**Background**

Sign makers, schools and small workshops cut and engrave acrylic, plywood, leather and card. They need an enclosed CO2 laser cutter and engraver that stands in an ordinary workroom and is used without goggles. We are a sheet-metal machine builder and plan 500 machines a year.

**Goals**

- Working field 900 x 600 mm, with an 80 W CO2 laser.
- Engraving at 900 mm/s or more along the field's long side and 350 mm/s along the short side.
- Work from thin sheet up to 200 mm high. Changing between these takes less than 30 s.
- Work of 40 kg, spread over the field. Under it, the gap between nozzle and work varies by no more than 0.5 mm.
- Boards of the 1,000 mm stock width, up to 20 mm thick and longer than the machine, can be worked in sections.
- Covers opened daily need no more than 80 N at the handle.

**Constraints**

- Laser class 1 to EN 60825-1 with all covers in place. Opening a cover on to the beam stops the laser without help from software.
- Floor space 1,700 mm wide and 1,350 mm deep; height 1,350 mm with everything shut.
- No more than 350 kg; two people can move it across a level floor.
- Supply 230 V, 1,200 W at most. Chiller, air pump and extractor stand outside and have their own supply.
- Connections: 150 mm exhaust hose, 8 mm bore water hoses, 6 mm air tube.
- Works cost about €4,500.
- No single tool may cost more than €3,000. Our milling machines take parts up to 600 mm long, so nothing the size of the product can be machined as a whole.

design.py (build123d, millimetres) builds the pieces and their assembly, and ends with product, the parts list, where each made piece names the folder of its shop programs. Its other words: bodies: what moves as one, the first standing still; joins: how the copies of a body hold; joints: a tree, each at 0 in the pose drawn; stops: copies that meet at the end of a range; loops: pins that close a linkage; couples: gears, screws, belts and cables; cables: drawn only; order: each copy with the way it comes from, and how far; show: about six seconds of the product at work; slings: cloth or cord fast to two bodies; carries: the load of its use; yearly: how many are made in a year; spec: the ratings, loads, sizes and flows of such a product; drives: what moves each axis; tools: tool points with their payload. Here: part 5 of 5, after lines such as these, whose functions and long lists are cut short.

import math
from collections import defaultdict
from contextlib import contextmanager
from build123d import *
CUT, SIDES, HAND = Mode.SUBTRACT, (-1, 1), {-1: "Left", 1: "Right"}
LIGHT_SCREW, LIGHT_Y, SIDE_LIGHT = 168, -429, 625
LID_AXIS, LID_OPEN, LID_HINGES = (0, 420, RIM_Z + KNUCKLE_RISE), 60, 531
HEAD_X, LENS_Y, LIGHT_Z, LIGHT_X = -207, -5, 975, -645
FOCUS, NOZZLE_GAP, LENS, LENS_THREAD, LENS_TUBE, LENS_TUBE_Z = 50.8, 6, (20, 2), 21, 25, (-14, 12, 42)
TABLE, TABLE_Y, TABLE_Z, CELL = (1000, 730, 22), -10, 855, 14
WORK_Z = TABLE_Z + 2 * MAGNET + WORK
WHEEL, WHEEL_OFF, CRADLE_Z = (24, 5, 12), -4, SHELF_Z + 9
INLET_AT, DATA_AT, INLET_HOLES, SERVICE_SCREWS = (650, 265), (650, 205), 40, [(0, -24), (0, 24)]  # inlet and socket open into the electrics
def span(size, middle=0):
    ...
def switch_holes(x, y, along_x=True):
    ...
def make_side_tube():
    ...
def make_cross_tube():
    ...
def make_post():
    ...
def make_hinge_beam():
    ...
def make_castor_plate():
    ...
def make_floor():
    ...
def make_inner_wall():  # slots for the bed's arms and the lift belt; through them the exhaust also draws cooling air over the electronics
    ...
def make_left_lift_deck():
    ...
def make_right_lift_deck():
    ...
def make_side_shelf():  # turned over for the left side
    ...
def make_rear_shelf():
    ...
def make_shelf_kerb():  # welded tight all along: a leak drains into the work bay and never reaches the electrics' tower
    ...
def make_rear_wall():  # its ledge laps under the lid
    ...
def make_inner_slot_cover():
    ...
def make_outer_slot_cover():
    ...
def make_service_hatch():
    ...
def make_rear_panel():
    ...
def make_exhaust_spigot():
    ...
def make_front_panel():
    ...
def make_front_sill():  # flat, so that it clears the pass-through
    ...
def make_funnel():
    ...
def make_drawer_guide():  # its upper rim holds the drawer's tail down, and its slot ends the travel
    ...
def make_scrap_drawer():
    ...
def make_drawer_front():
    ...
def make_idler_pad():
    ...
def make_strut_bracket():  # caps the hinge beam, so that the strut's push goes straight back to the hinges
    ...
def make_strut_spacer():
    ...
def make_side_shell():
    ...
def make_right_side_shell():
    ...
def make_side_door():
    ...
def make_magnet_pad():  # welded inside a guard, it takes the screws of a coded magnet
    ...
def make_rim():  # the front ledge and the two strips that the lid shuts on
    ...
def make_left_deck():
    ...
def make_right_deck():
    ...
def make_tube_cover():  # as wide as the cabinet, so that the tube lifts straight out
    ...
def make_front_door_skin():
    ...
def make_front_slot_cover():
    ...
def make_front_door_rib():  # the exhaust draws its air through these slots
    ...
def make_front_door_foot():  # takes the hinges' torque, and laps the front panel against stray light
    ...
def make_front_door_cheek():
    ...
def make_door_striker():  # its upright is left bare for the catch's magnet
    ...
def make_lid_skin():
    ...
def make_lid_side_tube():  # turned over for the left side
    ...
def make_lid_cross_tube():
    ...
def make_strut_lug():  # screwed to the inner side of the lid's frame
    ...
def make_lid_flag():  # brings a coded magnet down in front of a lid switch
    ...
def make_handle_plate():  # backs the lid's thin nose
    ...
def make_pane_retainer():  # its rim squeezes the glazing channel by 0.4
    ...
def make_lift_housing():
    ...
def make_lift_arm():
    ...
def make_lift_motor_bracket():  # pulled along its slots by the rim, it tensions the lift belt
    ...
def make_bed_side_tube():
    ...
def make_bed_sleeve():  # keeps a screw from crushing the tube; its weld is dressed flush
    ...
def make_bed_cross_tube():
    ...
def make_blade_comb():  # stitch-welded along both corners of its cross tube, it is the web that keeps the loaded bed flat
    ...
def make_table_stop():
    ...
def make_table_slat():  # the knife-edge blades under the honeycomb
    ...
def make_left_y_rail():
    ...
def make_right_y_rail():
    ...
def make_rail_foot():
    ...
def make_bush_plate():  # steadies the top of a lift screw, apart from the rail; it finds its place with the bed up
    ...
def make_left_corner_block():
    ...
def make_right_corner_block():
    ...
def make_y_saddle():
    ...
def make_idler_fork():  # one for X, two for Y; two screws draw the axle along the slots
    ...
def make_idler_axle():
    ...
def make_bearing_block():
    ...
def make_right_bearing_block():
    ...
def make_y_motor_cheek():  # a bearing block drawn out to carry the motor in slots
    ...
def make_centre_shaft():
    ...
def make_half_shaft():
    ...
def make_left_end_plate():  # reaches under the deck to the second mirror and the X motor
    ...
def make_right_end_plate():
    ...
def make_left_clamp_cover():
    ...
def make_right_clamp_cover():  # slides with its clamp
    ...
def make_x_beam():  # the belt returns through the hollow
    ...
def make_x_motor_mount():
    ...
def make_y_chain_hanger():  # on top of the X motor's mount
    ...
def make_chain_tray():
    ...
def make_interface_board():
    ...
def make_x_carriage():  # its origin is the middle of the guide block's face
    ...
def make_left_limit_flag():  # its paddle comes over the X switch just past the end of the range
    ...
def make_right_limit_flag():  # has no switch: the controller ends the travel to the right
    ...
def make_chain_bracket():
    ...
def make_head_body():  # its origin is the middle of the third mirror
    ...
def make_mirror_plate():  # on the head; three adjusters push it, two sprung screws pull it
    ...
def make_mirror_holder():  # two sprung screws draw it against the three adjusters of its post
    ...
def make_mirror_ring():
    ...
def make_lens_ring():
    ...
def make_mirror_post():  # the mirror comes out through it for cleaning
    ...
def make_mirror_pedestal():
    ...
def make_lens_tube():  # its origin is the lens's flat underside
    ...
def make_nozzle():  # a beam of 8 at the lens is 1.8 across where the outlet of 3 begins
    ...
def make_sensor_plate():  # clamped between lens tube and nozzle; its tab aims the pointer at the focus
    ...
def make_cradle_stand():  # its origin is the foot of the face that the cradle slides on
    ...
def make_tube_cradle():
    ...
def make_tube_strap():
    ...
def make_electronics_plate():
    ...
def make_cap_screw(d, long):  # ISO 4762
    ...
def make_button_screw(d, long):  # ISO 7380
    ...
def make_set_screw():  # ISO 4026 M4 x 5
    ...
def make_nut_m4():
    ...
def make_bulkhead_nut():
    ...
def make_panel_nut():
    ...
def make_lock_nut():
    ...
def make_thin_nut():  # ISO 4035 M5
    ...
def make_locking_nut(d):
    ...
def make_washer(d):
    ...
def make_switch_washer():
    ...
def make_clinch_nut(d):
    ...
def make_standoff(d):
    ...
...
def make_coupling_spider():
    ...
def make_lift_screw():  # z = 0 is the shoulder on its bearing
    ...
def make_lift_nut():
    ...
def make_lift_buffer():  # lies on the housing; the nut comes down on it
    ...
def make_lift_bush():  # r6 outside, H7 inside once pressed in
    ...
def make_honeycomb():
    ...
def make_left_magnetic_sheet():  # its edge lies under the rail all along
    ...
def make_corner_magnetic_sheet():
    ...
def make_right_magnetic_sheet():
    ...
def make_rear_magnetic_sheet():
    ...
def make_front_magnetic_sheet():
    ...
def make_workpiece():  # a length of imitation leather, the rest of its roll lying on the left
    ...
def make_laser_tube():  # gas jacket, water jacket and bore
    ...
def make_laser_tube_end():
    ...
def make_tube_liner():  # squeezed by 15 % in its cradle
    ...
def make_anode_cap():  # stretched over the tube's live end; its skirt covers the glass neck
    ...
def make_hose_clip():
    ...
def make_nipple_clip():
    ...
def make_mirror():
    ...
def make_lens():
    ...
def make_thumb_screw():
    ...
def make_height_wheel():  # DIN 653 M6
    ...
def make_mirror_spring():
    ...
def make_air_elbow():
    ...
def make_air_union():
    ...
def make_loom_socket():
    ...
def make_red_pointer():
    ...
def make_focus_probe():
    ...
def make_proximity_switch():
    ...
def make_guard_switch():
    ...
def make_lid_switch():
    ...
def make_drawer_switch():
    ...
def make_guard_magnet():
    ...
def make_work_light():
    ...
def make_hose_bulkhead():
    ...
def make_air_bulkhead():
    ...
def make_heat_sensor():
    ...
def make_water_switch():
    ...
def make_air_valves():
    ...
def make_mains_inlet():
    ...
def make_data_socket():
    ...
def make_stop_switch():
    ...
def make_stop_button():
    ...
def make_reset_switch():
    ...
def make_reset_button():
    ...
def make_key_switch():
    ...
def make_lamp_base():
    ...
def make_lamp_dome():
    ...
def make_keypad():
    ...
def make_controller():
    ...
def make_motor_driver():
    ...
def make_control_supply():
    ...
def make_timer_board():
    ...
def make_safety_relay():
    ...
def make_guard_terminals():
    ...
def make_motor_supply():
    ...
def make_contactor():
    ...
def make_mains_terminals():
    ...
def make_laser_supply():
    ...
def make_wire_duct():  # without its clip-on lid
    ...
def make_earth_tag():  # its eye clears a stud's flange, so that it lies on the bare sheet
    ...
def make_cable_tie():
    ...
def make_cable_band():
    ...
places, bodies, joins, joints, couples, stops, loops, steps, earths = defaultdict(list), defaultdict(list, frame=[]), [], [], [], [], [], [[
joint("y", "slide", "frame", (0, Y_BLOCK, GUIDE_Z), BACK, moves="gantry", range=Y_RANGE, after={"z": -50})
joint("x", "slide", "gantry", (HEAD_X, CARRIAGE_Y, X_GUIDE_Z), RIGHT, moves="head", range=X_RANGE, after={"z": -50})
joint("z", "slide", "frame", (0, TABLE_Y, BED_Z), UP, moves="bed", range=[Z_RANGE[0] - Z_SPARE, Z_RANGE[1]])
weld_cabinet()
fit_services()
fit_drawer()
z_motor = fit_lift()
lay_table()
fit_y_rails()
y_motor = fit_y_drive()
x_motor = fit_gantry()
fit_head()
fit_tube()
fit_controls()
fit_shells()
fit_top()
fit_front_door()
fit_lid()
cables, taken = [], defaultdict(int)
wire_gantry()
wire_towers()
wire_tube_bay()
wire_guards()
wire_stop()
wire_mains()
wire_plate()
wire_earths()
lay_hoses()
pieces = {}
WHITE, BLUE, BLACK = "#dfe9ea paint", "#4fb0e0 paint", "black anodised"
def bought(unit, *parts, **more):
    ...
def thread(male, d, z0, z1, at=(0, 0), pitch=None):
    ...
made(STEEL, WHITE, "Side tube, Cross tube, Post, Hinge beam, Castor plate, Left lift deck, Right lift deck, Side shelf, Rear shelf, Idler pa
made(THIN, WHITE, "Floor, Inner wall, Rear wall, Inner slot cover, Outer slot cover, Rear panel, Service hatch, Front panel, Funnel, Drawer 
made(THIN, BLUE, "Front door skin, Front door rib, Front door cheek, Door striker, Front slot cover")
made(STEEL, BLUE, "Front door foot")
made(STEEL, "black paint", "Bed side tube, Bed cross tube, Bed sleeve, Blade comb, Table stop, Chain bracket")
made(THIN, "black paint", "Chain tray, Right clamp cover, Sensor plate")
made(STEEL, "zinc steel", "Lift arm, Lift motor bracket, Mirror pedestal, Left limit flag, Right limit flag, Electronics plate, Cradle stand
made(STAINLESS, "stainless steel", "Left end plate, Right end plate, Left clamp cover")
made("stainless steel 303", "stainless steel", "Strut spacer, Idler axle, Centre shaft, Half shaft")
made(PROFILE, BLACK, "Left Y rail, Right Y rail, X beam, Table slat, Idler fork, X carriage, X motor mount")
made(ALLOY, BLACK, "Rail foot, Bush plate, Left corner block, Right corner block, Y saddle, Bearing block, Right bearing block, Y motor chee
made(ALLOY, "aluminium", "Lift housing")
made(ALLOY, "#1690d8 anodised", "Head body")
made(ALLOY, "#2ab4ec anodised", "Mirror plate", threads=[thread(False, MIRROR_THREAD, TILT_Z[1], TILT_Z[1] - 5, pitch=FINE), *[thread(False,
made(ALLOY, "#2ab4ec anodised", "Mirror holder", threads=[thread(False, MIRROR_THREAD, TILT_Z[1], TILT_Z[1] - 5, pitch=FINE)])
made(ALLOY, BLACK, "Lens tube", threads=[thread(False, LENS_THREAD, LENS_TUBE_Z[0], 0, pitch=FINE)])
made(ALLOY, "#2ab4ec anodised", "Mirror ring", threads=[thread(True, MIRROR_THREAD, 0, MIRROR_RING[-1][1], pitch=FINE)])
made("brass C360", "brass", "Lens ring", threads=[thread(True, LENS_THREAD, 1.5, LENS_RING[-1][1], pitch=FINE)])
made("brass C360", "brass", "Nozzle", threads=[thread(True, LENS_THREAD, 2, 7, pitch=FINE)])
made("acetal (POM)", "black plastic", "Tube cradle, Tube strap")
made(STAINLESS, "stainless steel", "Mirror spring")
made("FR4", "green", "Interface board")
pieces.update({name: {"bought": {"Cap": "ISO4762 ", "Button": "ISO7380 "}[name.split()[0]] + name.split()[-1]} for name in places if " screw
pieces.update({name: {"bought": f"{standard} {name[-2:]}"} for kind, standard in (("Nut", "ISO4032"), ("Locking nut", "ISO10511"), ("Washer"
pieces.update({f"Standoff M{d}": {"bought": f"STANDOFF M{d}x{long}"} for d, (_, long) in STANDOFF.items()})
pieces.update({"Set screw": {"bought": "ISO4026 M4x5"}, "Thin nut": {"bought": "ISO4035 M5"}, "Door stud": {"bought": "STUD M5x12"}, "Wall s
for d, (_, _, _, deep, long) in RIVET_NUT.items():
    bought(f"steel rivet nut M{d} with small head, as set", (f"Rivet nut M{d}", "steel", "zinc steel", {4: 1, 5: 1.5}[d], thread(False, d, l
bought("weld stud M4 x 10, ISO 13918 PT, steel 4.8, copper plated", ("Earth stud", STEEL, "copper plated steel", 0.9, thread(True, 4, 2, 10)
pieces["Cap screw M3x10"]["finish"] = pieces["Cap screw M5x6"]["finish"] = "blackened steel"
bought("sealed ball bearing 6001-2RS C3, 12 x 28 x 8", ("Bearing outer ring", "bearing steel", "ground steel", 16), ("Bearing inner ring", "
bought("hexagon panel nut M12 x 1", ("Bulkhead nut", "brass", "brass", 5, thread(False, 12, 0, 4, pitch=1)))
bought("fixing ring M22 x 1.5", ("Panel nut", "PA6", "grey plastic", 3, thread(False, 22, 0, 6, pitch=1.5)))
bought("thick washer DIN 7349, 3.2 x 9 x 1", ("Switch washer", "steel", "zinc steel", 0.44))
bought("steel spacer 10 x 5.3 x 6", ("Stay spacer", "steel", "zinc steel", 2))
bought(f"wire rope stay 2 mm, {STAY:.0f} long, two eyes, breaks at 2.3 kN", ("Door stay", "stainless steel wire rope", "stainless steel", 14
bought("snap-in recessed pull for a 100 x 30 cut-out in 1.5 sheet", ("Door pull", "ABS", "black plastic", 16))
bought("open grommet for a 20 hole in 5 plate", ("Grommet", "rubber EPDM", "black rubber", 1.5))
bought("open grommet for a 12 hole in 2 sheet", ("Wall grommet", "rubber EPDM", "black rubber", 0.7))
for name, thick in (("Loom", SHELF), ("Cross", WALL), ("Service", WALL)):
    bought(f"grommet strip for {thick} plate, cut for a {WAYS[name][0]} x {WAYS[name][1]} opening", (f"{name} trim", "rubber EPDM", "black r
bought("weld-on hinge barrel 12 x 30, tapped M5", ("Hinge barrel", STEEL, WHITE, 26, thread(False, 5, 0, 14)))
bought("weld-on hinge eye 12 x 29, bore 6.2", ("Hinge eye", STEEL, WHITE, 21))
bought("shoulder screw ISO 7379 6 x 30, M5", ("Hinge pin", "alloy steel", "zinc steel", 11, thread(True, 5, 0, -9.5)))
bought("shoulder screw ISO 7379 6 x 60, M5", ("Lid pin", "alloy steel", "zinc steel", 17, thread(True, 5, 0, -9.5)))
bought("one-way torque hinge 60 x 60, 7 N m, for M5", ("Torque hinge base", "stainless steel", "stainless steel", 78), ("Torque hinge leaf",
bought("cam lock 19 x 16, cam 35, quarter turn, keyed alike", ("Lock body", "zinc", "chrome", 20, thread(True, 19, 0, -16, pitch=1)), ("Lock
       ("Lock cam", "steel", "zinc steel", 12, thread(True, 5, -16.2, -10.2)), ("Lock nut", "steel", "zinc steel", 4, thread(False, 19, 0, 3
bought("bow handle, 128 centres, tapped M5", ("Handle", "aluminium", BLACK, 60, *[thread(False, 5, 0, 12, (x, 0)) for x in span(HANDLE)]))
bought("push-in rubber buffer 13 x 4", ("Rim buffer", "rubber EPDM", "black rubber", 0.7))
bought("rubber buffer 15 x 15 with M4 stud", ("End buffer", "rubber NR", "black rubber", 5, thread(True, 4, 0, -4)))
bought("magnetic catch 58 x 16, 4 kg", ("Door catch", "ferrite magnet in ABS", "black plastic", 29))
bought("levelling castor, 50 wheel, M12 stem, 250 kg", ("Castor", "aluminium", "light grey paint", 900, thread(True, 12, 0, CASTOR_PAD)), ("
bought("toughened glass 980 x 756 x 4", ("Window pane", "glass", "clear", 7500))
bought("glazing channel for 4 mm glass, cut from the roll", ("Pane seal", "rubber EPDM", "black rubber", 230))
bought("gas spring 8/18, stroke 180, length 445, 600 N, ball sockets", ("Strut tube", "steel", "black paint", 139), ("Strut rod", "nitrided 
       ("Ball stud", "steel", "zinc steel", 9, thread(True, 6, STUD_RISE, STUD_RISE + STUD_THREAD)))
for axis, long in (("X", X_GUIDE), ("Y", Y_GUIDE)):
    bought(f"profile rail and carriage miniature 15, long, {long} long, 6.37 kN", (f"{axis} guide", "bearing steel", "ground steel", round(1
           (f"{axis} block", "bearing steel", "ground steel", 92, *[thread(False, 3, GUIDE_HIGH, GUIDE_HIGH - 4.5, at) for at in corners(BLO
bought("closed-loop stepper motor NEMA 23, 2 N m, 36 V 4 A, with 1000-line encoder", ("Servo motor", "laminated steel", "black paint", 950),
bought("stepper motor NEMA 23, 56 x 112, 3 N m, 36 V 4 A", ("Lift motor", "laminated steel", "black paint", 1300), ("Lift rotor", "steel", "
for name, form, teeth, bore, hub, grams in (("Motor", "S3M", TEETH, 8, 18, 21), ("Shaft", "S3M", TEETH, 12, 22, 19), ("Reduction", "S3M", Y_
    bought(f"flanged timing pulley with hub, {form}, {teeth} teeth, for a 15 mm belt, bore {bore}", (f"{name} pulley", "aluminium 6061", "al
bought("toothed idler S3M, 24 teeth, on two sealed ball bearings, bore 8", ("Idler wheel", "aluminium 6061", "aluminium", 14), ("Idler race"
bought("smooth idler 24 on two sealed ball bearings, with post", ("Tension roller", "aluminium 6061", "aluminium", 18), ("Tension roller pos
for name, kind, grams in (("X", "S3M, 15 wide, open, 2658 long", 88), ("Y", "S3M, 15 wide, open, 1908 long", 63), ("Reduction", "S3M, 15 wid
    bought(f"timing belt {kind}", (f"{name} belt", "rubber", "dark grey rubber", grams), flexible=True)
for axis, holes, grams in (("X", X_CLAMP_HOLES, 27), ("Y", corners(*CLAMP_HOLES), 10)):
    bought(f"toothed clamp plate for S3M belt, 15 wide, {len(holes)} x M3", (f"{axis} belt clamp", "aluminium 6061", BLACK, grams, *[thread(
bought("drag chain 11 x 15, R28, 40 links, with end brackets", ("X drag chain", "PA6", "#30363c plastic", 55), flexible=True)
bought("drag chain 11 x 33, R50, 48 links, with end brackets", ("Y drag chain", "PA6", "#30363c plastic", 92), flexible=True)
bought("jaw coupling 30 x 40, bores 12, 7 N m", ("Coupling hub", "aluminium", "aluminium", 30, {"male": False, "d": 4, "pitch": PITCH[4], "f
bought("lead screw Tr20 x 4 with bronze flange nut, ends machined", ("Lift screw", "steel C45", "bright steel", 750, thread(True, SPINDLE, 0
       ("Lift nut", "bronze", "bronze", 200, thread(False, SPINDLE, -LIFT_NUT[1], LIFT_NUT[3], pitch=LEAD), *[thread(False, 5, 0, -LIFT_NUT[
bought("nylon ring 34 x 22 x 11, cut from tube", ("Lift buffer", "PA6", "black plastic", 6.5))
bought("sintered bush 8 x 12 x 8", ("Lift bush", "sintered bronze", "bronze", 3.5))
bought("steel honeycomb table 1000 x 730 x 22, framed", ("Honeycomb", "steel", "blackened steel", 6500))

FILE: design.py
for name, grams in (("Left", 285), ("Corner", 380), ("Right", 365), ("Rear", 400), ("Front", 200)):
    bought(f"flexible magnet sheet 0.6, {name.lower()} cut", (f"{name} magnetic sheet", "bonded ferrite magnet", "#3c3034 plastic" if name in ("Rear", "Front") else "#8c7466 plastic", grams), prop=True)
bought("imitation leather, 282 wide, on the roll", ("Workpiece", "leather", "#eee4e4 plastic", 500), prop=True)
bought("CO2 laser tube 80 W, 80 x 1250, water-cooled, 18 kV 28 mA", ("Laser tube", "glass", "clear", 2600), ("Laser tube end", "aluminium", "aluminium", 80))
bought("self-adhesive rubber tape 20 x 2", ("Tube liner", "rubber EPDM", "black rubber", 12))
bought("high-voltage cap with skirt for a 38 tube end, 40 kV", ("Anode cap", "silicone rubber", "red rubber", 33))
bought("mini hose clip 11-13", ("Hose clip", "stainless steel", "stainless steel", 4))
bought("mini hose clip 12-14", ("Nipple clip", "stainless steel", "stainless steel", 4))
bought("molybdenum mirror 25 x 3", ("Mirror", "molybdenum", "chrome", 15))
bought("zinc selenide lens 20, focal length 50.8", ("Lens", "zinc selenide", "#e8b030 plastic", 4))
bought("knurled thumb screw M4 x 16", ("Thumb screw", "brass", "nickel", 3.5, thread(True, 4, 0, -16)))
bought("flat knurled thumb screw DIN 653 M6 x 12", ("Height wheel", "steel", "zinc steel", 20, thread(True, 6, 0, -WHEEL[2])))
bought("hexagon spacer 10 x 16, bore 4.3", ("Beam stop", "brass", "brass", 10))
bought("push-in elbow M5, 6 mm tube, swivelling, 10 bar", ("Air elbow", "brass", "black plastic", 7, thread(True, 5, 0, -4)))
bought("straight hose union for 6 mm tube", ("Air union", "brass", "brass", 14))
bought("cable tie 4.8 x 100", ("Cable tie", "PA6", "#f0e0a0 plastic", 0.5), flexible=True)
bought("hook-and-loop cable band, 16 wide", ("Cable band", "PA6", "#f0e0a0 plastic", 0.7), flexible=True)
bought("keyed socket with plug, XH 2.5 mm, 4 poles, side entry", ("Loom socket", "PA6", "#e8dca0 plastic", 2))
bought("red dot laser module 650 nm 5 V 0.3 mW, class 1, M5 nose", ("Red pointer", "brass", "black paint", 6, thread(True, 5, 0, -5)))
bought("autofocus touch probe 24 V, M5 nose", ("Focus probe", "stainless steel", "black paint", 10, thread(True, 5, 0, -6)))
bought("flat inductive proximity switch 24 V, 8 mm range", ("Proximity switch", "PBT", "black plastic", 18))
bought("coded magnetic safety switch 24 V, 2 NO, 8 mm range", ("Guard switch", "PBT", "black plastic", 25))
for name in ("Lid", "Drawer"):
    bought(f"coded magnetic safety switch 24 V, 2 NO, 8 mm range, tapped M3, for the {name.lower()}", (f"{name} switch", "PBT", "black plastic", 25, *[thread(False, 3, 0, 8, at) for at in switch_holes(0, 0)]))
bought("coded magnet 36 x 12 x 7", ("Guard magnet", "PBT", "black plastic", 8))
bought("LED light bar 24 V 6 W, 600 long, warm white", ("Work light", "aluminium", "#fff0c8 plastic", 90, *[thread(False, 4, 0, 6, (s * LIGHT_SCREW, 0)) for s in SIDES]))
bought("bulkhead push-in union M12 x 1, 6 mm tube, 10 bar", ("Air bulkhead", "brass", "nickel", 18, thread(True, 12, 0, -16, pitch=1)))
bought("bulkhead hose fitting M12 x 1, 8 mm tails", ("Hose bulkhead", "brass", "brass", 22, thread(True, 12, 0, -10, pitch=1)))
bought("heat alarm sensor, thermistor probe M12 x 1", ("Heat sensor", "stainless steel", "stainless steel", 20, thread(True, 12, 0, -10, pitch=1)))
bought("water flow switch 24 V, 8 mm hose tails", ("Water switch", "acetal", "black plastic", 70, *[thread(False, 4, 0, 8, at) for at in SERVICE_SCREWS]))
bought("air assist block with two solenoid valves 24 V 3 W, high and low", ("Air valves", "aluminium", "aluminium", 380, *[thread(False, 4, 0, 8, at) for at in SERVICE_SCREWS]))
bought("IEC C14 power entry module with main switch and fuse, 250 V 10 A", ("Mains inlet", "PA6", "black plastic", 30))
bought("flanged panel socket, USB and Ethernet, for a 22 hole", ("Data socket", "PA6", "black plastic", 15))
bought("one-piece emergency stop button 22 mm, twist release, 2 NC, 3 A", ("Stop switch", "PA6", "yellow plastic", 42, thread(True, 22, 0, -13, pitch=1.5)), ("Stop button", "PA6", "red plastic", 14))
bought("one-piece push button 22 mm, spring return, 1 NO, 3 A", ("Reset switch", "PA6", "black plastic", 36, thread(True, 22, 0, -13, pitch=1.5)), ("Reset button", "PA6", "blue plastic", 3))
bought("one-piece key switch 22 mm, 2 NO, 3 A", ("Key switch", "zinc", "chrome", 70, thread(True, 22, 0, -13, pitch=1.5)))
bought("LED signal tower 24 V 3 W, 50 mm", ("Lamp base", "ABS", "black plastic", 130, thread(True, 22, 0, -13, pitch=1.5)), ("Lamp dome", "PC", "#58d040 plastic", 70))
bought("operator keypad with 3.5 inch display, 5 V", ("Keypad", "ABS", "dark grey plastic", 260, *[thread(False, 3, 0, 8, (0, y)) for y in span(140)]))
bought("DSP laser motion controller, 24 V 12 W", ("Controller", "steel", "light grey paint", 650))
bought("stepper driver 20 to 50 V, 5.6 A peak, with encoder input", ("Motor driver", "aluminium", BLACK, 280))
bought("enclosed power supply with fixing ears, 230 V to 24 V 4.5 A", ("Control supply", "aluminium", "aluminium", 340))
bought("enclosed power supply with fixing ears, 230 V to 36 V 9.7 A", ("Motor supply", "aluminium", "aluminium", 760))
bought("timer relay module 24 V for exhaust, air assist and lamp", ("Timer board", "PA6", "green plastic", 90))
bought("mini contactor 230 V 12 A with mirror contact, coil 24 V", ("Contactor", "PA6", "grey plastic", 220))
bought("safety relay 24 V, two channels, monitored or automatic reset, 2 NO + 1 NC", ("Safety relay", "PA6", "yellow plastic", 190))
bought("junction block for nine two-channel guard switches in series", ("Guard terminals", "PA6", "grey plastic", 70))
bought("terminal block 230 V 16 A with earth bar, shrouded", ("Mains terminals", "PA6", "grey plastic", 70))
bought("CO2 laser power supply 230 V 500 W, 35 kV strike, 30 mA", ("Laser supply", "aluminium", "#2878b8 anodised", 2900))
bought("slotted wire duct 25 x 65", ("Wire duct", "PVC", "grey plastic", 215))
bought("ring terminal for an earth lead, eye 5.7", ("Earth tag", "copper", "tin", 3))


def copies(name, piece):
    return [place * piece for place in places[name]]


if __name__ == "__main__":
    assembly = Compound(children=[
        *copies("Cross tube", make_cross_tube()),  # Cross tube
        *copies("Side tube", make_side_tube()),  # Side tube
        *copies("Castor plate", make_castor_plate()),  # Castor plate
        *copies("Floor", make_floor()),  # Floor
        *copies("Drawer guide", make_drawer_guide()),  # Drawer guide
        *copies("Funnel", make_funnel()),  # Funnel
        *copies("Post", make_post()),  # Post
        *copies("Inner wall", make_inner_wall()),  # Inner wall
        *copies("Wall stud", make_wall_stud()),  # Wall stud
        *copies("Left lift deck", make_left_lift_deck()),  # Left lift deck
        *copies("Earth stud", make_earth_stud()),  # Earth stud
        *copies("Side shelf", make_side_shelf()),  # Side shelf
        *copies("Right lift deck", make_right_lift_deck()),  # Right lift deck
        *copies("Front sill", make_front_sill()),  # Front sill
        *copies("Rear wall", make_rear_wall()),  # Rear wall
        *copies("Rear shelf", make_rear_shelf()),  # Rear shelf
        *copies("Shelf kerb", make_shelf_kerb()),  # Shelf kerb
        *copies("Hinge beam", make_hinge_beam()),  # Hinge beam
        *copies("Front panel", make_front_panel()),  # Front panel
        *copies("Rear panel", make_rear_panel()),  # Rear panel
        *copies("Exhaust spigot", make_exhaust_spigot()),  # Exhaust spigot
        *copies("Idler pad", make_idler_pad()),  # Idler pad
        *copies("Strut bracket", make_strut_bracket()),  # Strut bracket
        *copies("Hinge barrel", make_hinge_barrel()),  # Hinge barrel
        *copies("Hinge eye", make_hinge_eye()),  # Hinge eye
        *copies("Castor", make_castor()),  # Castor
        *copies("Castor wheel", make_castor_wheel()),  # Castor wheel
        *copies("Earth tag", make_earth_tag()),  # Earth tag
        *copies("Wall grommet", make_wall_grommet()),  # Wall grommet
        *copies("Grommet", make_grommet()),  # Grommet
        *copies("Loom trim", make_loom_trim()),  # Loom trim
        *copies("Cross trim", make_cross_trim()),  # Cross trim
        *copies("Service trim", make_service_trim()),  # Service trim
        *copies("Inner slot cover", make_inner_slot_cover()),  # Inner slot cover
        *copies("Outer slot cover", make_outer_slot_cover()),  # Outer slot cover
        *copies("Hose bulkhead", make_hose_bulkhead()),  # Hose bulkhead
        *copies("Bulkhead nut", make_bulkhead_nut()),  # Bulkhead nut
        *copies("Hose clip", make_hose_clip()),  # Hose clip
        *copies("Air bulkhead", make_air_bulkhead()),  # Air bulkhead
        *copies("Heat sensor", make_heat_sensor()),  # Heat sensor
        *copies("Water switch", make_water_switch()),  # Water switch
        *copies("Air valves", make_air_valves()),  # Air valves
        *copies("Service hatch", make_service_hatch()),  # Service hatch
        *copies("Door catch", make_door_catch()),  # Door catch
        *copies("Proximity switch", make_proximity_switch()),  # Proximity switch
        *copies("Guard switch", make_guard_switch()),  # Guard switch
        *copies("Drawer switch", make_drawer_switch()),  # Drawer switch
        *copies("Scrap drawer", make_scrap_drawer()),  # Scrap drawer
        *copies("Drawer front", make_drawer_front()),  # Drawer front
        *copies("Magnet pad", make_magnet_pad()),  # Magnet pad
        *copies("Guard magnet", make_guard_magnet()),  # Guard magnet
        *copies("Handle", make_handle()),  # Handle
        *copies("Thumb screw", make_thumb_screw()),  # Thumb screw
        *copies("Lift housing", make_lift_housing()),  # Lift housing
        *copies("Bearing outer ring", make_bearing_outer_ring()),  # Bearing outer ring
        *copies("Bearing inner ring", make_bearing_inner_ring()),  # Bearing inner ring
        *copies("Lift buffer", make_lift_buffer()),  # Lift buffer
        *copies("Lift arm", make_lift_arm()),  # Lift arm
        *copies("Lift nut", make_lift_nut()),  # Lift nut
        *copies("Lift screw", make_lift_screw()),  # Lift screw
        *copies("Lift pulley", make_lift_pulley()),  # Lift pulley
        *copies("Set screw", make_set_screw()),  # Set screw
        *copies("Tension roller", make_tension_roller()),  # Tension roller
        *copies("Tension roller post", make_tension_roller_post()),  # Tension roller post
        *copies("Lift motor bracket", make_lift_motor_bracket()),  # Lift motor bracket
        *copies("Lift motor", make_lift_motor()),  # Lift motor
        *copies("Lift rotor", make_lift_rotor()),  # Lift rotor
        *copies("Lift motor pulley", make_lift_motor_pulley()),  # Lift motor pulley
        *copies("Lift belt", make_lift_belt()),  # Lift belt
        *copies("Bed cross tube", make_bed_cross_tube()),  # Bed cross tube
        *copies("Bed side tube", make_bed_side_tube()),  # Bed side tube
        *copies("Bed sleeve", make_bed_sleeve()),  # Bed sleeve
        *copies("Blade comb", make_blade_comb()),  # Blade comb
        *copies("Table stop", make_table_stop()),  # Table stop
        *copies("Table slat", make_table_slat()),  # Table slat
        *copies("Honeycomb", make_honeycomb()),  # Honeycomb
        *copies("Left magnetic sheet", make_left_magnetic_sheet()),  # Left magnetic sheet
        *copies("Corner magnetic sheet", make_corner_magnetic_sheet()),  # Corner magnetic sheet
        *copies("Right magnetic sheet", make_right_magnetic_sheet()),  # Right magnetic sheet
        *copies("Rear magnetic sheet", make_rear_magnetic_sheet()),  # Rear magnetic sheet
        *copies("Front magnetic sheet", make_front_magnetic_sheet()),  # Front magnetic sheet
        *copies("Workpiece", make_workpiece()),  # Workpiece
        *copies("Left Y rail", make_left_y_rail()),  # Left Y rail
        *copies("Y guide", make_y_guide()),  # Y guide
        *copies("Y block", make_y_block()),  # Y block
        *copies("End buffer", make_end_buffer()),  # End buffer
        *copies("Y saddle", make_y_saddle()),  # Y saddle
        *copies("Left corner block", make_left_corner_block()),  # Left corner block
        *copies("Rail foot", make_rail_foot()),  # Rail foot
        *copies("Bush plate", make_bush_plate()),  # Bush plate
        *copies("Lift bush", make_lift_bush()),  # Lift bush
        *copies("Right Y rail", make_right_y_rail()),  # Right Y rail
        *copies("Right corner block", make_right_corner_block()),  # Right corner block
        *copies("Centre shaft", make_centre_shaft()),  # Centre shaft
        *copies("Reduction pulley", make_reduction_pulley()),  # Reduction pulley
        *copies("Y motor cheek", make_y_motor_cheek()),  # Y motor cheek
        *copies("Servo motor", make_servo_motor()),  # Servo motor
        *copies("Servo rotor", make_servo_rotor()),  # Servo rotor
        *copies("Motor pulley", make_motor_pulley()),  # Motor pulley
        *copies("Reduction belt", make_reduction_belt()),  # Reduction belt
        *copies("Bearing block", make_bearing_block()),  # Bearing block
        *copies("Coupling hub", make_coupling_hub()),  # Coupling hub
        *copies("Coupling spider", make_coupling_spider()),  # Coupling spider
        *copies("Half shaft", make_half_shaft()),  # Half shaft
        *copies("Shaft pulley", make_shaft_pulley()),  # Shaft pulley
        *copies("Right bearing block", make_right_bearing_block()),  # Right bearing block
        *copies("Idler fork", make_idler_fork()),  # Idler fork
        *copies("Idler wheel", make_idler_wheel()),  # Idler wheel
        *copies("Idler race", make_idler_race()),  # Idler race
        *copies("Idler axle", make_idler_axle()),  # Idler axle
        *copies("Y belt clamp", make_y_belt_clamp()),  # Y belt clamp
        *copies("Y belt", make_y_belt()),  # Y belt
        *copies("X beam", make_x_beam()),  # X beam
        *copies("X guide", make_x_guide()),  # X guide
        *copies("X block", make_x_block()),  # X block
        *copies("Left end plate", make_left_end_plate()),  # Left end plate
        *copies("Right end plate", make_right_end_plate()),  # Right end plate
        *copies("Beam stop", make_beam_stop()),  # Beam stop
        *copies("Chain tray", make_chain_tray()),  # Chain tray
        *copies("Switch washer", make_switch_washer()),  # Switch washer
        *copies("X motor mount", make_x_motor_mount()),  # X motor mount
        *copies("X belt clamp", make_x_belt_clamp()),  # X belt clamp
        *copies("X belt", make_x_belt()),  # X belt
        *copies("X carriage", make_x_carriage()),  # X carriage
        *copies("Mirror post", make_mirror_post()),  # Mirror post
        *copies("Mirror holder", make_mirror_holder()),  # Mirror holder
        *copies("Mirror", make_mirror()),  # Mirror
        *copies("Mirror ring", make_mirror_ring()),  # Mirror ring
        *copies("Mirror spring", make_mirror_spring()),  # Mirror spring
        *copies("Y chain hanger", make_y_chain_hanger()),  # Y chain hanger
        *copies("Y drag chain", make_y_drag_chain()),  # Y drag chain
        *copies("Left clamp cover", make_left_clamp_cover()),  # Left clamp cover
        *copies("Right clamp cover", make_right_clamp_cover()),  # Right clamp cover
        *copies("Head body", make_head_body()),  # Head body
        *copies("Mirror plate", make_mirror_plate()),  # Mirror plate
        *copies("Lens tube", make_lens_tube()),  # Lens tube
        *copies("Lens", make_lens()),  # Lens
        *copies("Lens ring", make_lens_ring()),  # Lens ring
        *copies("Sensor plate", make_sensor_plate()),  # Sensor plate
        *copies("Nozzle", make_nozzle()),  # Nozzle
        *copies("Air elbow", make_air_elbow()),  # Air elbow
        *copies("Red pointer", make_red_pointer()),  # Red pointer
        *copies("Focus probe", make_focus_probe()),  # Focus probe
        *copies("Thin nut", make_thin_nut()),  # Thin nut
        *copies("Left limit flag", make_left_limit_flag()),  # Left limit flag
        *copies("Right limit flag", make_right_limit_flag()),  # Right limit flag
        *copies("Chain bracket", make_chain_bracket()),  # Chain bracket

        *copies("Interface board", make_interface_board()),  # Interface board
        *copies("Loom socket", make_loom_socket()),  # Loom socket
        *copies("X drag chain", make_x_drag_chain()),  # X drag chain
        *copies("Air union", make_air_union()),  # Air union
        *copies("Cable band", make_cable_band()),  # Cable band
        *copies("Cable tie", make_cable_tie()),  # Cable tie
        *copies("Mirror pedestal", make_mirror_pedestal()),  # Mirror pedestal
        *copies("Cradle stand", make_cradle_stand()),  # Cradle stand
        *copies("Height wheel", make_height_wheel()),  # Height wheel
        *copies("Tube cradle", make_tube_cradle()),  # Tube cradle
        *copies("Laser tube", make_laser_tube()),  # Laser tube
        *copies("Laser tube end", make_laser_tube_end()),  # Laser tube end
        *copies("Tube liner", make_tube_liner()),  # Tube liner
        *copies("Anode cap", make_anode_cap()),  # Anode cap
        *copies("Nipple clip", make_nipple_clip()),  # Nipple clip
        *copies("Tube strap", make_tube_strap()),  # Tube strap
        *copies("Electronics plate", make_electronics_plate()),  # Electronics plate
        *copies("Controller", make_controller()),  # Controller
        *copies("Motor driver", make_motor_driver()),  # Motor driver
        *copies("Guard terminals", make_guard_terminals()),  # Guard terminals
        *copies("Control supply", make_control_supply()),  # Control supply
        *copies("Safety relay", make_safety_relay()),  # Safety relay
        *copies("Timer board", make_timer_board()),  # Timer board
        *copies("Motor supply", make_motor_supply()),  # Motor supply
        *copies("Contactor", make_contactor()),  # Contactor
        *copies("Mains terminals", make_mains_terminals()),  # Mains terminals
        *copies("Laser supply", make_laser_supply()),  # Laser supply
        *copies("Wire duct", make_wire_duct()),  # Wire duct
        *copies("Strut spacer", make_strut_spacer()),  # Strut spacer
        *copies("Side shell", make_side_shell()),  # Side shell
        *copies("Side door", make_side_door()),  # Side door
        *copies("Lock body", make_lock_body()),  # Lock body
        *copies("Lock plug", make_lock_plug()),  # Lock plug
        *copies("Lock nut", make_lock_nut()),  # Lock nut
        *copies("Hinge pin", make_hinge_pin()),  # Hinge pin
        *copies("Lock cam", make_lock_cam()),  # Lock cam
        *copies("Right side shell", make_right_side_shell()),  # Right side shell
        *copies("Mains inlet", make_mains_inlet()),  # Mains inlet
        *copies("Data socket", make_data_socket()),  # Data socket
        *copies("Rim", make_rim()),  # Rim
        *copies("Left deck", make_left_deck()),  # Left deck
        *copies("Right deck", make_right_deck()),  # Right deck
        *copies("Rim buffer", make_rim_buffer()),  # Rim buffer
        *copies("Lid switch", make_lid_switch()),  # Lid switch
        *copies("Work light", make_work_light()),  # Work light
        *copies("Stop switch", make_stop_switch()),  # Stop switch
        *copies("Stop button", make_stop_button()),  # Stop button
        *copies("Panel nut", make_panel_nut()),  # Panel nut
        *copies("Reset switch", make_reset_switch()),  # Reset switch
        *copies("Reset button", make_reset_button()),  # Reset button
        *copies("Key switch", make_key_switch()),  # Key switch
        *copies("Lamp base", make_lamp_base()),  # Lamp base
        *copies("Lamp dome", make_lamp_dome()),  # Lamp dome
        *copies("Keypad", make_keypad()),  # Keypad
        *copies("Stay spacer", make_stay_spacer()),  # Stay spacer
        *copies("Door stay", make_door_stay()),  # Door stay
        *copies("Front door skin", make_front_door_skin()),  # Front door skin
        *copies("Front door rib", make_front_door_rib()),  # Front door rib
        *copies("Front door foot", make_front_door_foot()),  # Front door foot
        *copies("Door striker", make_door_striker()),  # Door striker
        *copies("Front door cheek", make_front_door_cheek()),  # Front door cheek
        *copies("Door stud", make_door_stud()),  # Door stud
        *copies("Door pull", make_door_pull()),  # Door pull
        *copies("Front slot cover", make_front_slot_cover()),  # Front slot cover
        *copies("Torque hinge base", make_torque_hinge_base()),  # Torque hinge base
        *copies("Torque hinge leaf", make_torque_hinge_leaf()),  # Torque hinge leaf
        *copies("Lid skin", make_lid_skin()),  # Lid skin
        *copies("Lid side tube", make_lid_side_tube()),  # Lid side tube
        *copies("Lid cross tube", make_lid_cross_tube()),  # Lid cross tube
        *copies("Handle plate", make_handle_plate()),  # Handle plate
        *copies("Lid flag", make_lid_flag()),  # Lid flag
        *copies("Window pane", make_window_pane()),  # Window pane
        *copies("Pane seal", make_pane_seal()),  # Pane seal
        *copies("Pane retainer", make_pane_retainer()),  # Pane retainer
        *copies("Lid pin", make_lid_pin()),  # Lid pin
        *copies("Ball stud", make_ball_stud()),  # Ball stud
        *copies("Strut socket", make_strut_socket()),  # Strut socket
        *copies("Strut rod", make_strut_rod()),  # Strut rod
        *copies("Strut tube", make_strut_tube()),  # Strut tube
        *copies("Strut lug", make_strut_lug()),  # Strut lug
        *copies("Tube cover", make_tube_cover()),  # Tube cover
        *copies("Rivet nut M5", make_rivet_nut(5)),  # Rivet nut M5
        *copies("Standoff M4", make_standoff(4)),  # Standoff M4
        *copies("Clinch nut M3", make_clinch_nut(3)),  # Clinch nut M3
        *copies("Clinch nut M4", make_clinch_nut(4)),  # Clinch nut M4
        *copies("Clinch nut M5", make_clinch_nut(5)),  # Clinch nut M5
        *copies("Washer M4", make_washer(4)),  # Washer M4
        *copies("Locking nut M4", make_locking_nut(4)),  # Locking nut M4
        *copies("Washer M5", make_washer(5)),  # Washer M5
        *copies("Locking nut M6", make_locking_nut(6)),  # Locking nut M6
        *copies("Washer M6", make_washer(6)),  # Washer M6
        *copies("Standoff M3", make_standoff(3)),  # Standoff M3
        *copies("Nut M4", make_nut_m4()),  # Nut M4
        *copies("Locking nut M5", make_locking_nut(5)),  # Locking nut M5
        *copies("Rivet nut M4", make_rivet_nut(4)),  # Rivet nut M4
        *copies("Button screw M4x6", make_button_screw(4, 6)),  # Button screw M4x6
        *copies("Button screw M4x10", make_button_screw(4, 10)),  # Button screw M4x10
        *copies("Cap screw M3x10", make_cap_screw(3, 10)),  # Cap screw M3x10
        *copies("Cap screw M3x14", make_cap_screw(3, 14)),  # Cap screw M3x14
        *copies("Cap screw M3x20", make_cap_screw(3, 20)),  # Cap screw M3x20
        *copies("Button screw M3x8", make_button_screw(3, 8)),  # Button screw M3x8
        *copies("Cap screw M3x6", make_cap_screw(3, 6)),  # Cap screw M3x6
        *copies("Cap screw M5x10", make_cap_screw(5, 10)),  # Cap screw M5x10
        *copies("Cap screw M5x16", make_cap_screw(5, 16)),  # Cap screw M5x16
        *copies("Cap screw M6x40", make_cap_screw(6, 40)),  # Cap screw M6x40
        *copies("Cap screw M5x12", make_cap_screw(5, 12)),  # Cap screw M5x12
        *copies("Cap screw M4x40", make_cap_screw(4, 40)),  # Cap screw M4x40
        *copies("Cap screw M5x6", make_cap_screw(5, 6)),  # Cap screw M5x6
        *copies("Cap screw M4x8", make_cap_screw(4, 8)),  # Cap screw M4x8
        *copies("Cap screw M3x12", make_cap_screw(3, 12)),  # Cap screw M3x12
        *copies("Cap screw M5x14", make_cap_screw(5, 14)),  # Cap screw M5x14
        *copies("Button screw M4x25", make_button_screw(4, 25)),  # Button screw M4x25
        *copies("Cap screw M5x40", make_cap_screw(5, 40)),  # Cap screw M5x40
        *copies("Cap screw M4x20", make_cap_screw(4, 20)),  # Cap screw M4x20
        *copies("Cap screw M4x12", make_cap_screw(4, 12)),  # Cap screw M4x12
        *copies("Cap screw M4x10", make_cap_screw(4, 10)),  # Cap screw M4x10
        *copies("Button screw M3x5", make_button_screw(3, 5)),  # Button screw M3x5
        *copies("Cap screw M4x45", make_cap_screw(4, 45)),  # Cap screw M4x45
        *copies("Button screw M4x8", make_button_screw(4, 8)),  # Button screw M4x8
        *copies("Cap screw M5x20", make_cap_screw(5, 20)),  # Cap screw M5x20
        *copies("Cap screw M6x12", make_cap_screw(6, 12)),  # Cap screw M6x12
        *copies("Button screw M5x12", make_button_screw(5, 12)),  # Button screw M5x12
        *copies("Button screw M5x8", make_button_screw(5, 8)),  # Button screw M5x8
        *copies("Button screw M4x12", make_button_screw(4, 12)),  # Button screw M4x12
        *copies("Button screw M5x16", make_button_screw(5, 16)),  # Button screw M5x16
    ])

product = {
    "name": "CO2 laser cutter 900 x 600, 80 W",
    "yearly": 500,
    "pieces": pieces,
    "bodies": bodies,
    "joins": joins,
    "joints": joints,
    "stops": stops,
    "loops": loops,
    "couples": couples,
    "slings": [["Door stay-1", "frame", "front door"], ["Door stay-2", "frame", "front door"],
               ["X drag chain-1", "gantry", "head"], ["Y drag chain-1", "frame", "gantry"]],
    # X: a third of 2 N m at 833 rpm on a pitch radius of 11.5. Y: the same through 2.5 : 1. Z: half of 3 N m at 300 rpm through 2 : 1 and Tr20 x 4 at 28 %.
    "drives": [
        {"joint": "x", "by": x_motor, "rated": 55, "peak": 170, "speed": 1000},
        {"joint": "y", "by": y_motor, "rated": 135, "peak": 410, "speed": 400},
        {"joint": "z", "by": z_motor, "rated": 1300, "peak": 2600, "speed": 10},
    ],
    "tools": [{"on": "Nozzle-1", "at": [HEAD_X, LENS_Y, WORK_Z + NOZZLE_GAP], "payload_kg": 0}, {"on": "Honeycomb-1", "at": [0, TABLE_Y, TABLE_Z], "payload_kg": 40}],
    "carries": [{"on": ["Honeycomb-1"], "newtons": 400}],
    # 230 V 6 A: fused inlet, mains terminals; from there the control supply and contactor 1, which feeds the motor and laser supplies through contactor 2.
    # Earth: inlet to a stud on the frame; from studs of their own to the plate, the side doors, the lid and the terminals' earth bar, which has a core to each of the three supplies.
    # 36 V 9.7 A: motor supply to three drivers of 5.6 A peak. Drivers 1 and 2 run the X and Y motors (4 A peak, four cores of 0.5 mm2) and read their encoders; driver 3 runs the lift. No axis has a brake.
    # 24 V 4.5 A: control supply to controller, timer board (air valves, signal tower, work lights) and both safety relays.
    #   Stop: stop button and key switch, relay 1, contactor 1 and the air valves' feed. Its report aborts the job. Freeing the button starts nothing: the relay waits for the reset button, and the controller then for homing and a start.
    #   Guards: lid (two), front door, four side doors, tube cover and drawer, relay 2, contactor 2 and the laser supply's protection loop, with no firmware between. Its report pauses the job until a new start, before which the bed goes down and X and Y home; Z homes first if it was cut off while moving.
    #   Controller inputs: X, Y and Z switches, both relays' reports, the drivers' alarms, heat sensor, and the focus probe through the interface board.
    # 5 V: controller to keypad; interface board to red pointer, 30 mA.
    # 18 kV 30 mA: laser supply to the tube's anode, back from its cathode. The water switch lies in the supply's protection loop.
    "cables": cables,
    "order": steps[0],
    "show": [
        {"move": {"z": -120}, "seconds": 1},
        {"move": {"z": 0}, "seconds": 1},
        {"move": {"x": 30, "y": -30}, "seconds": 0.4},
        {"move": {"x": 380}, "seconds": 0.8},
        {"move": {"y": -260}, "seconds": 0.7},
        {"move": {"x": 30}, "seconds": 0.8},
        {"move": {"y": -30}, "seconds": 0.7},
        {"move": {"x": 0, "y": 120}, "seconds": 0.5},
        {"move": {"x": -200, "y": 240}, "seconds": 0.6},
        {"move": {"lid": LID_OPEN}, "seconds": 1.2},
    ],
    "spec": {"grams": 310000, "size": [1500, None, None], "volts": 230, "watts": 1200},
}
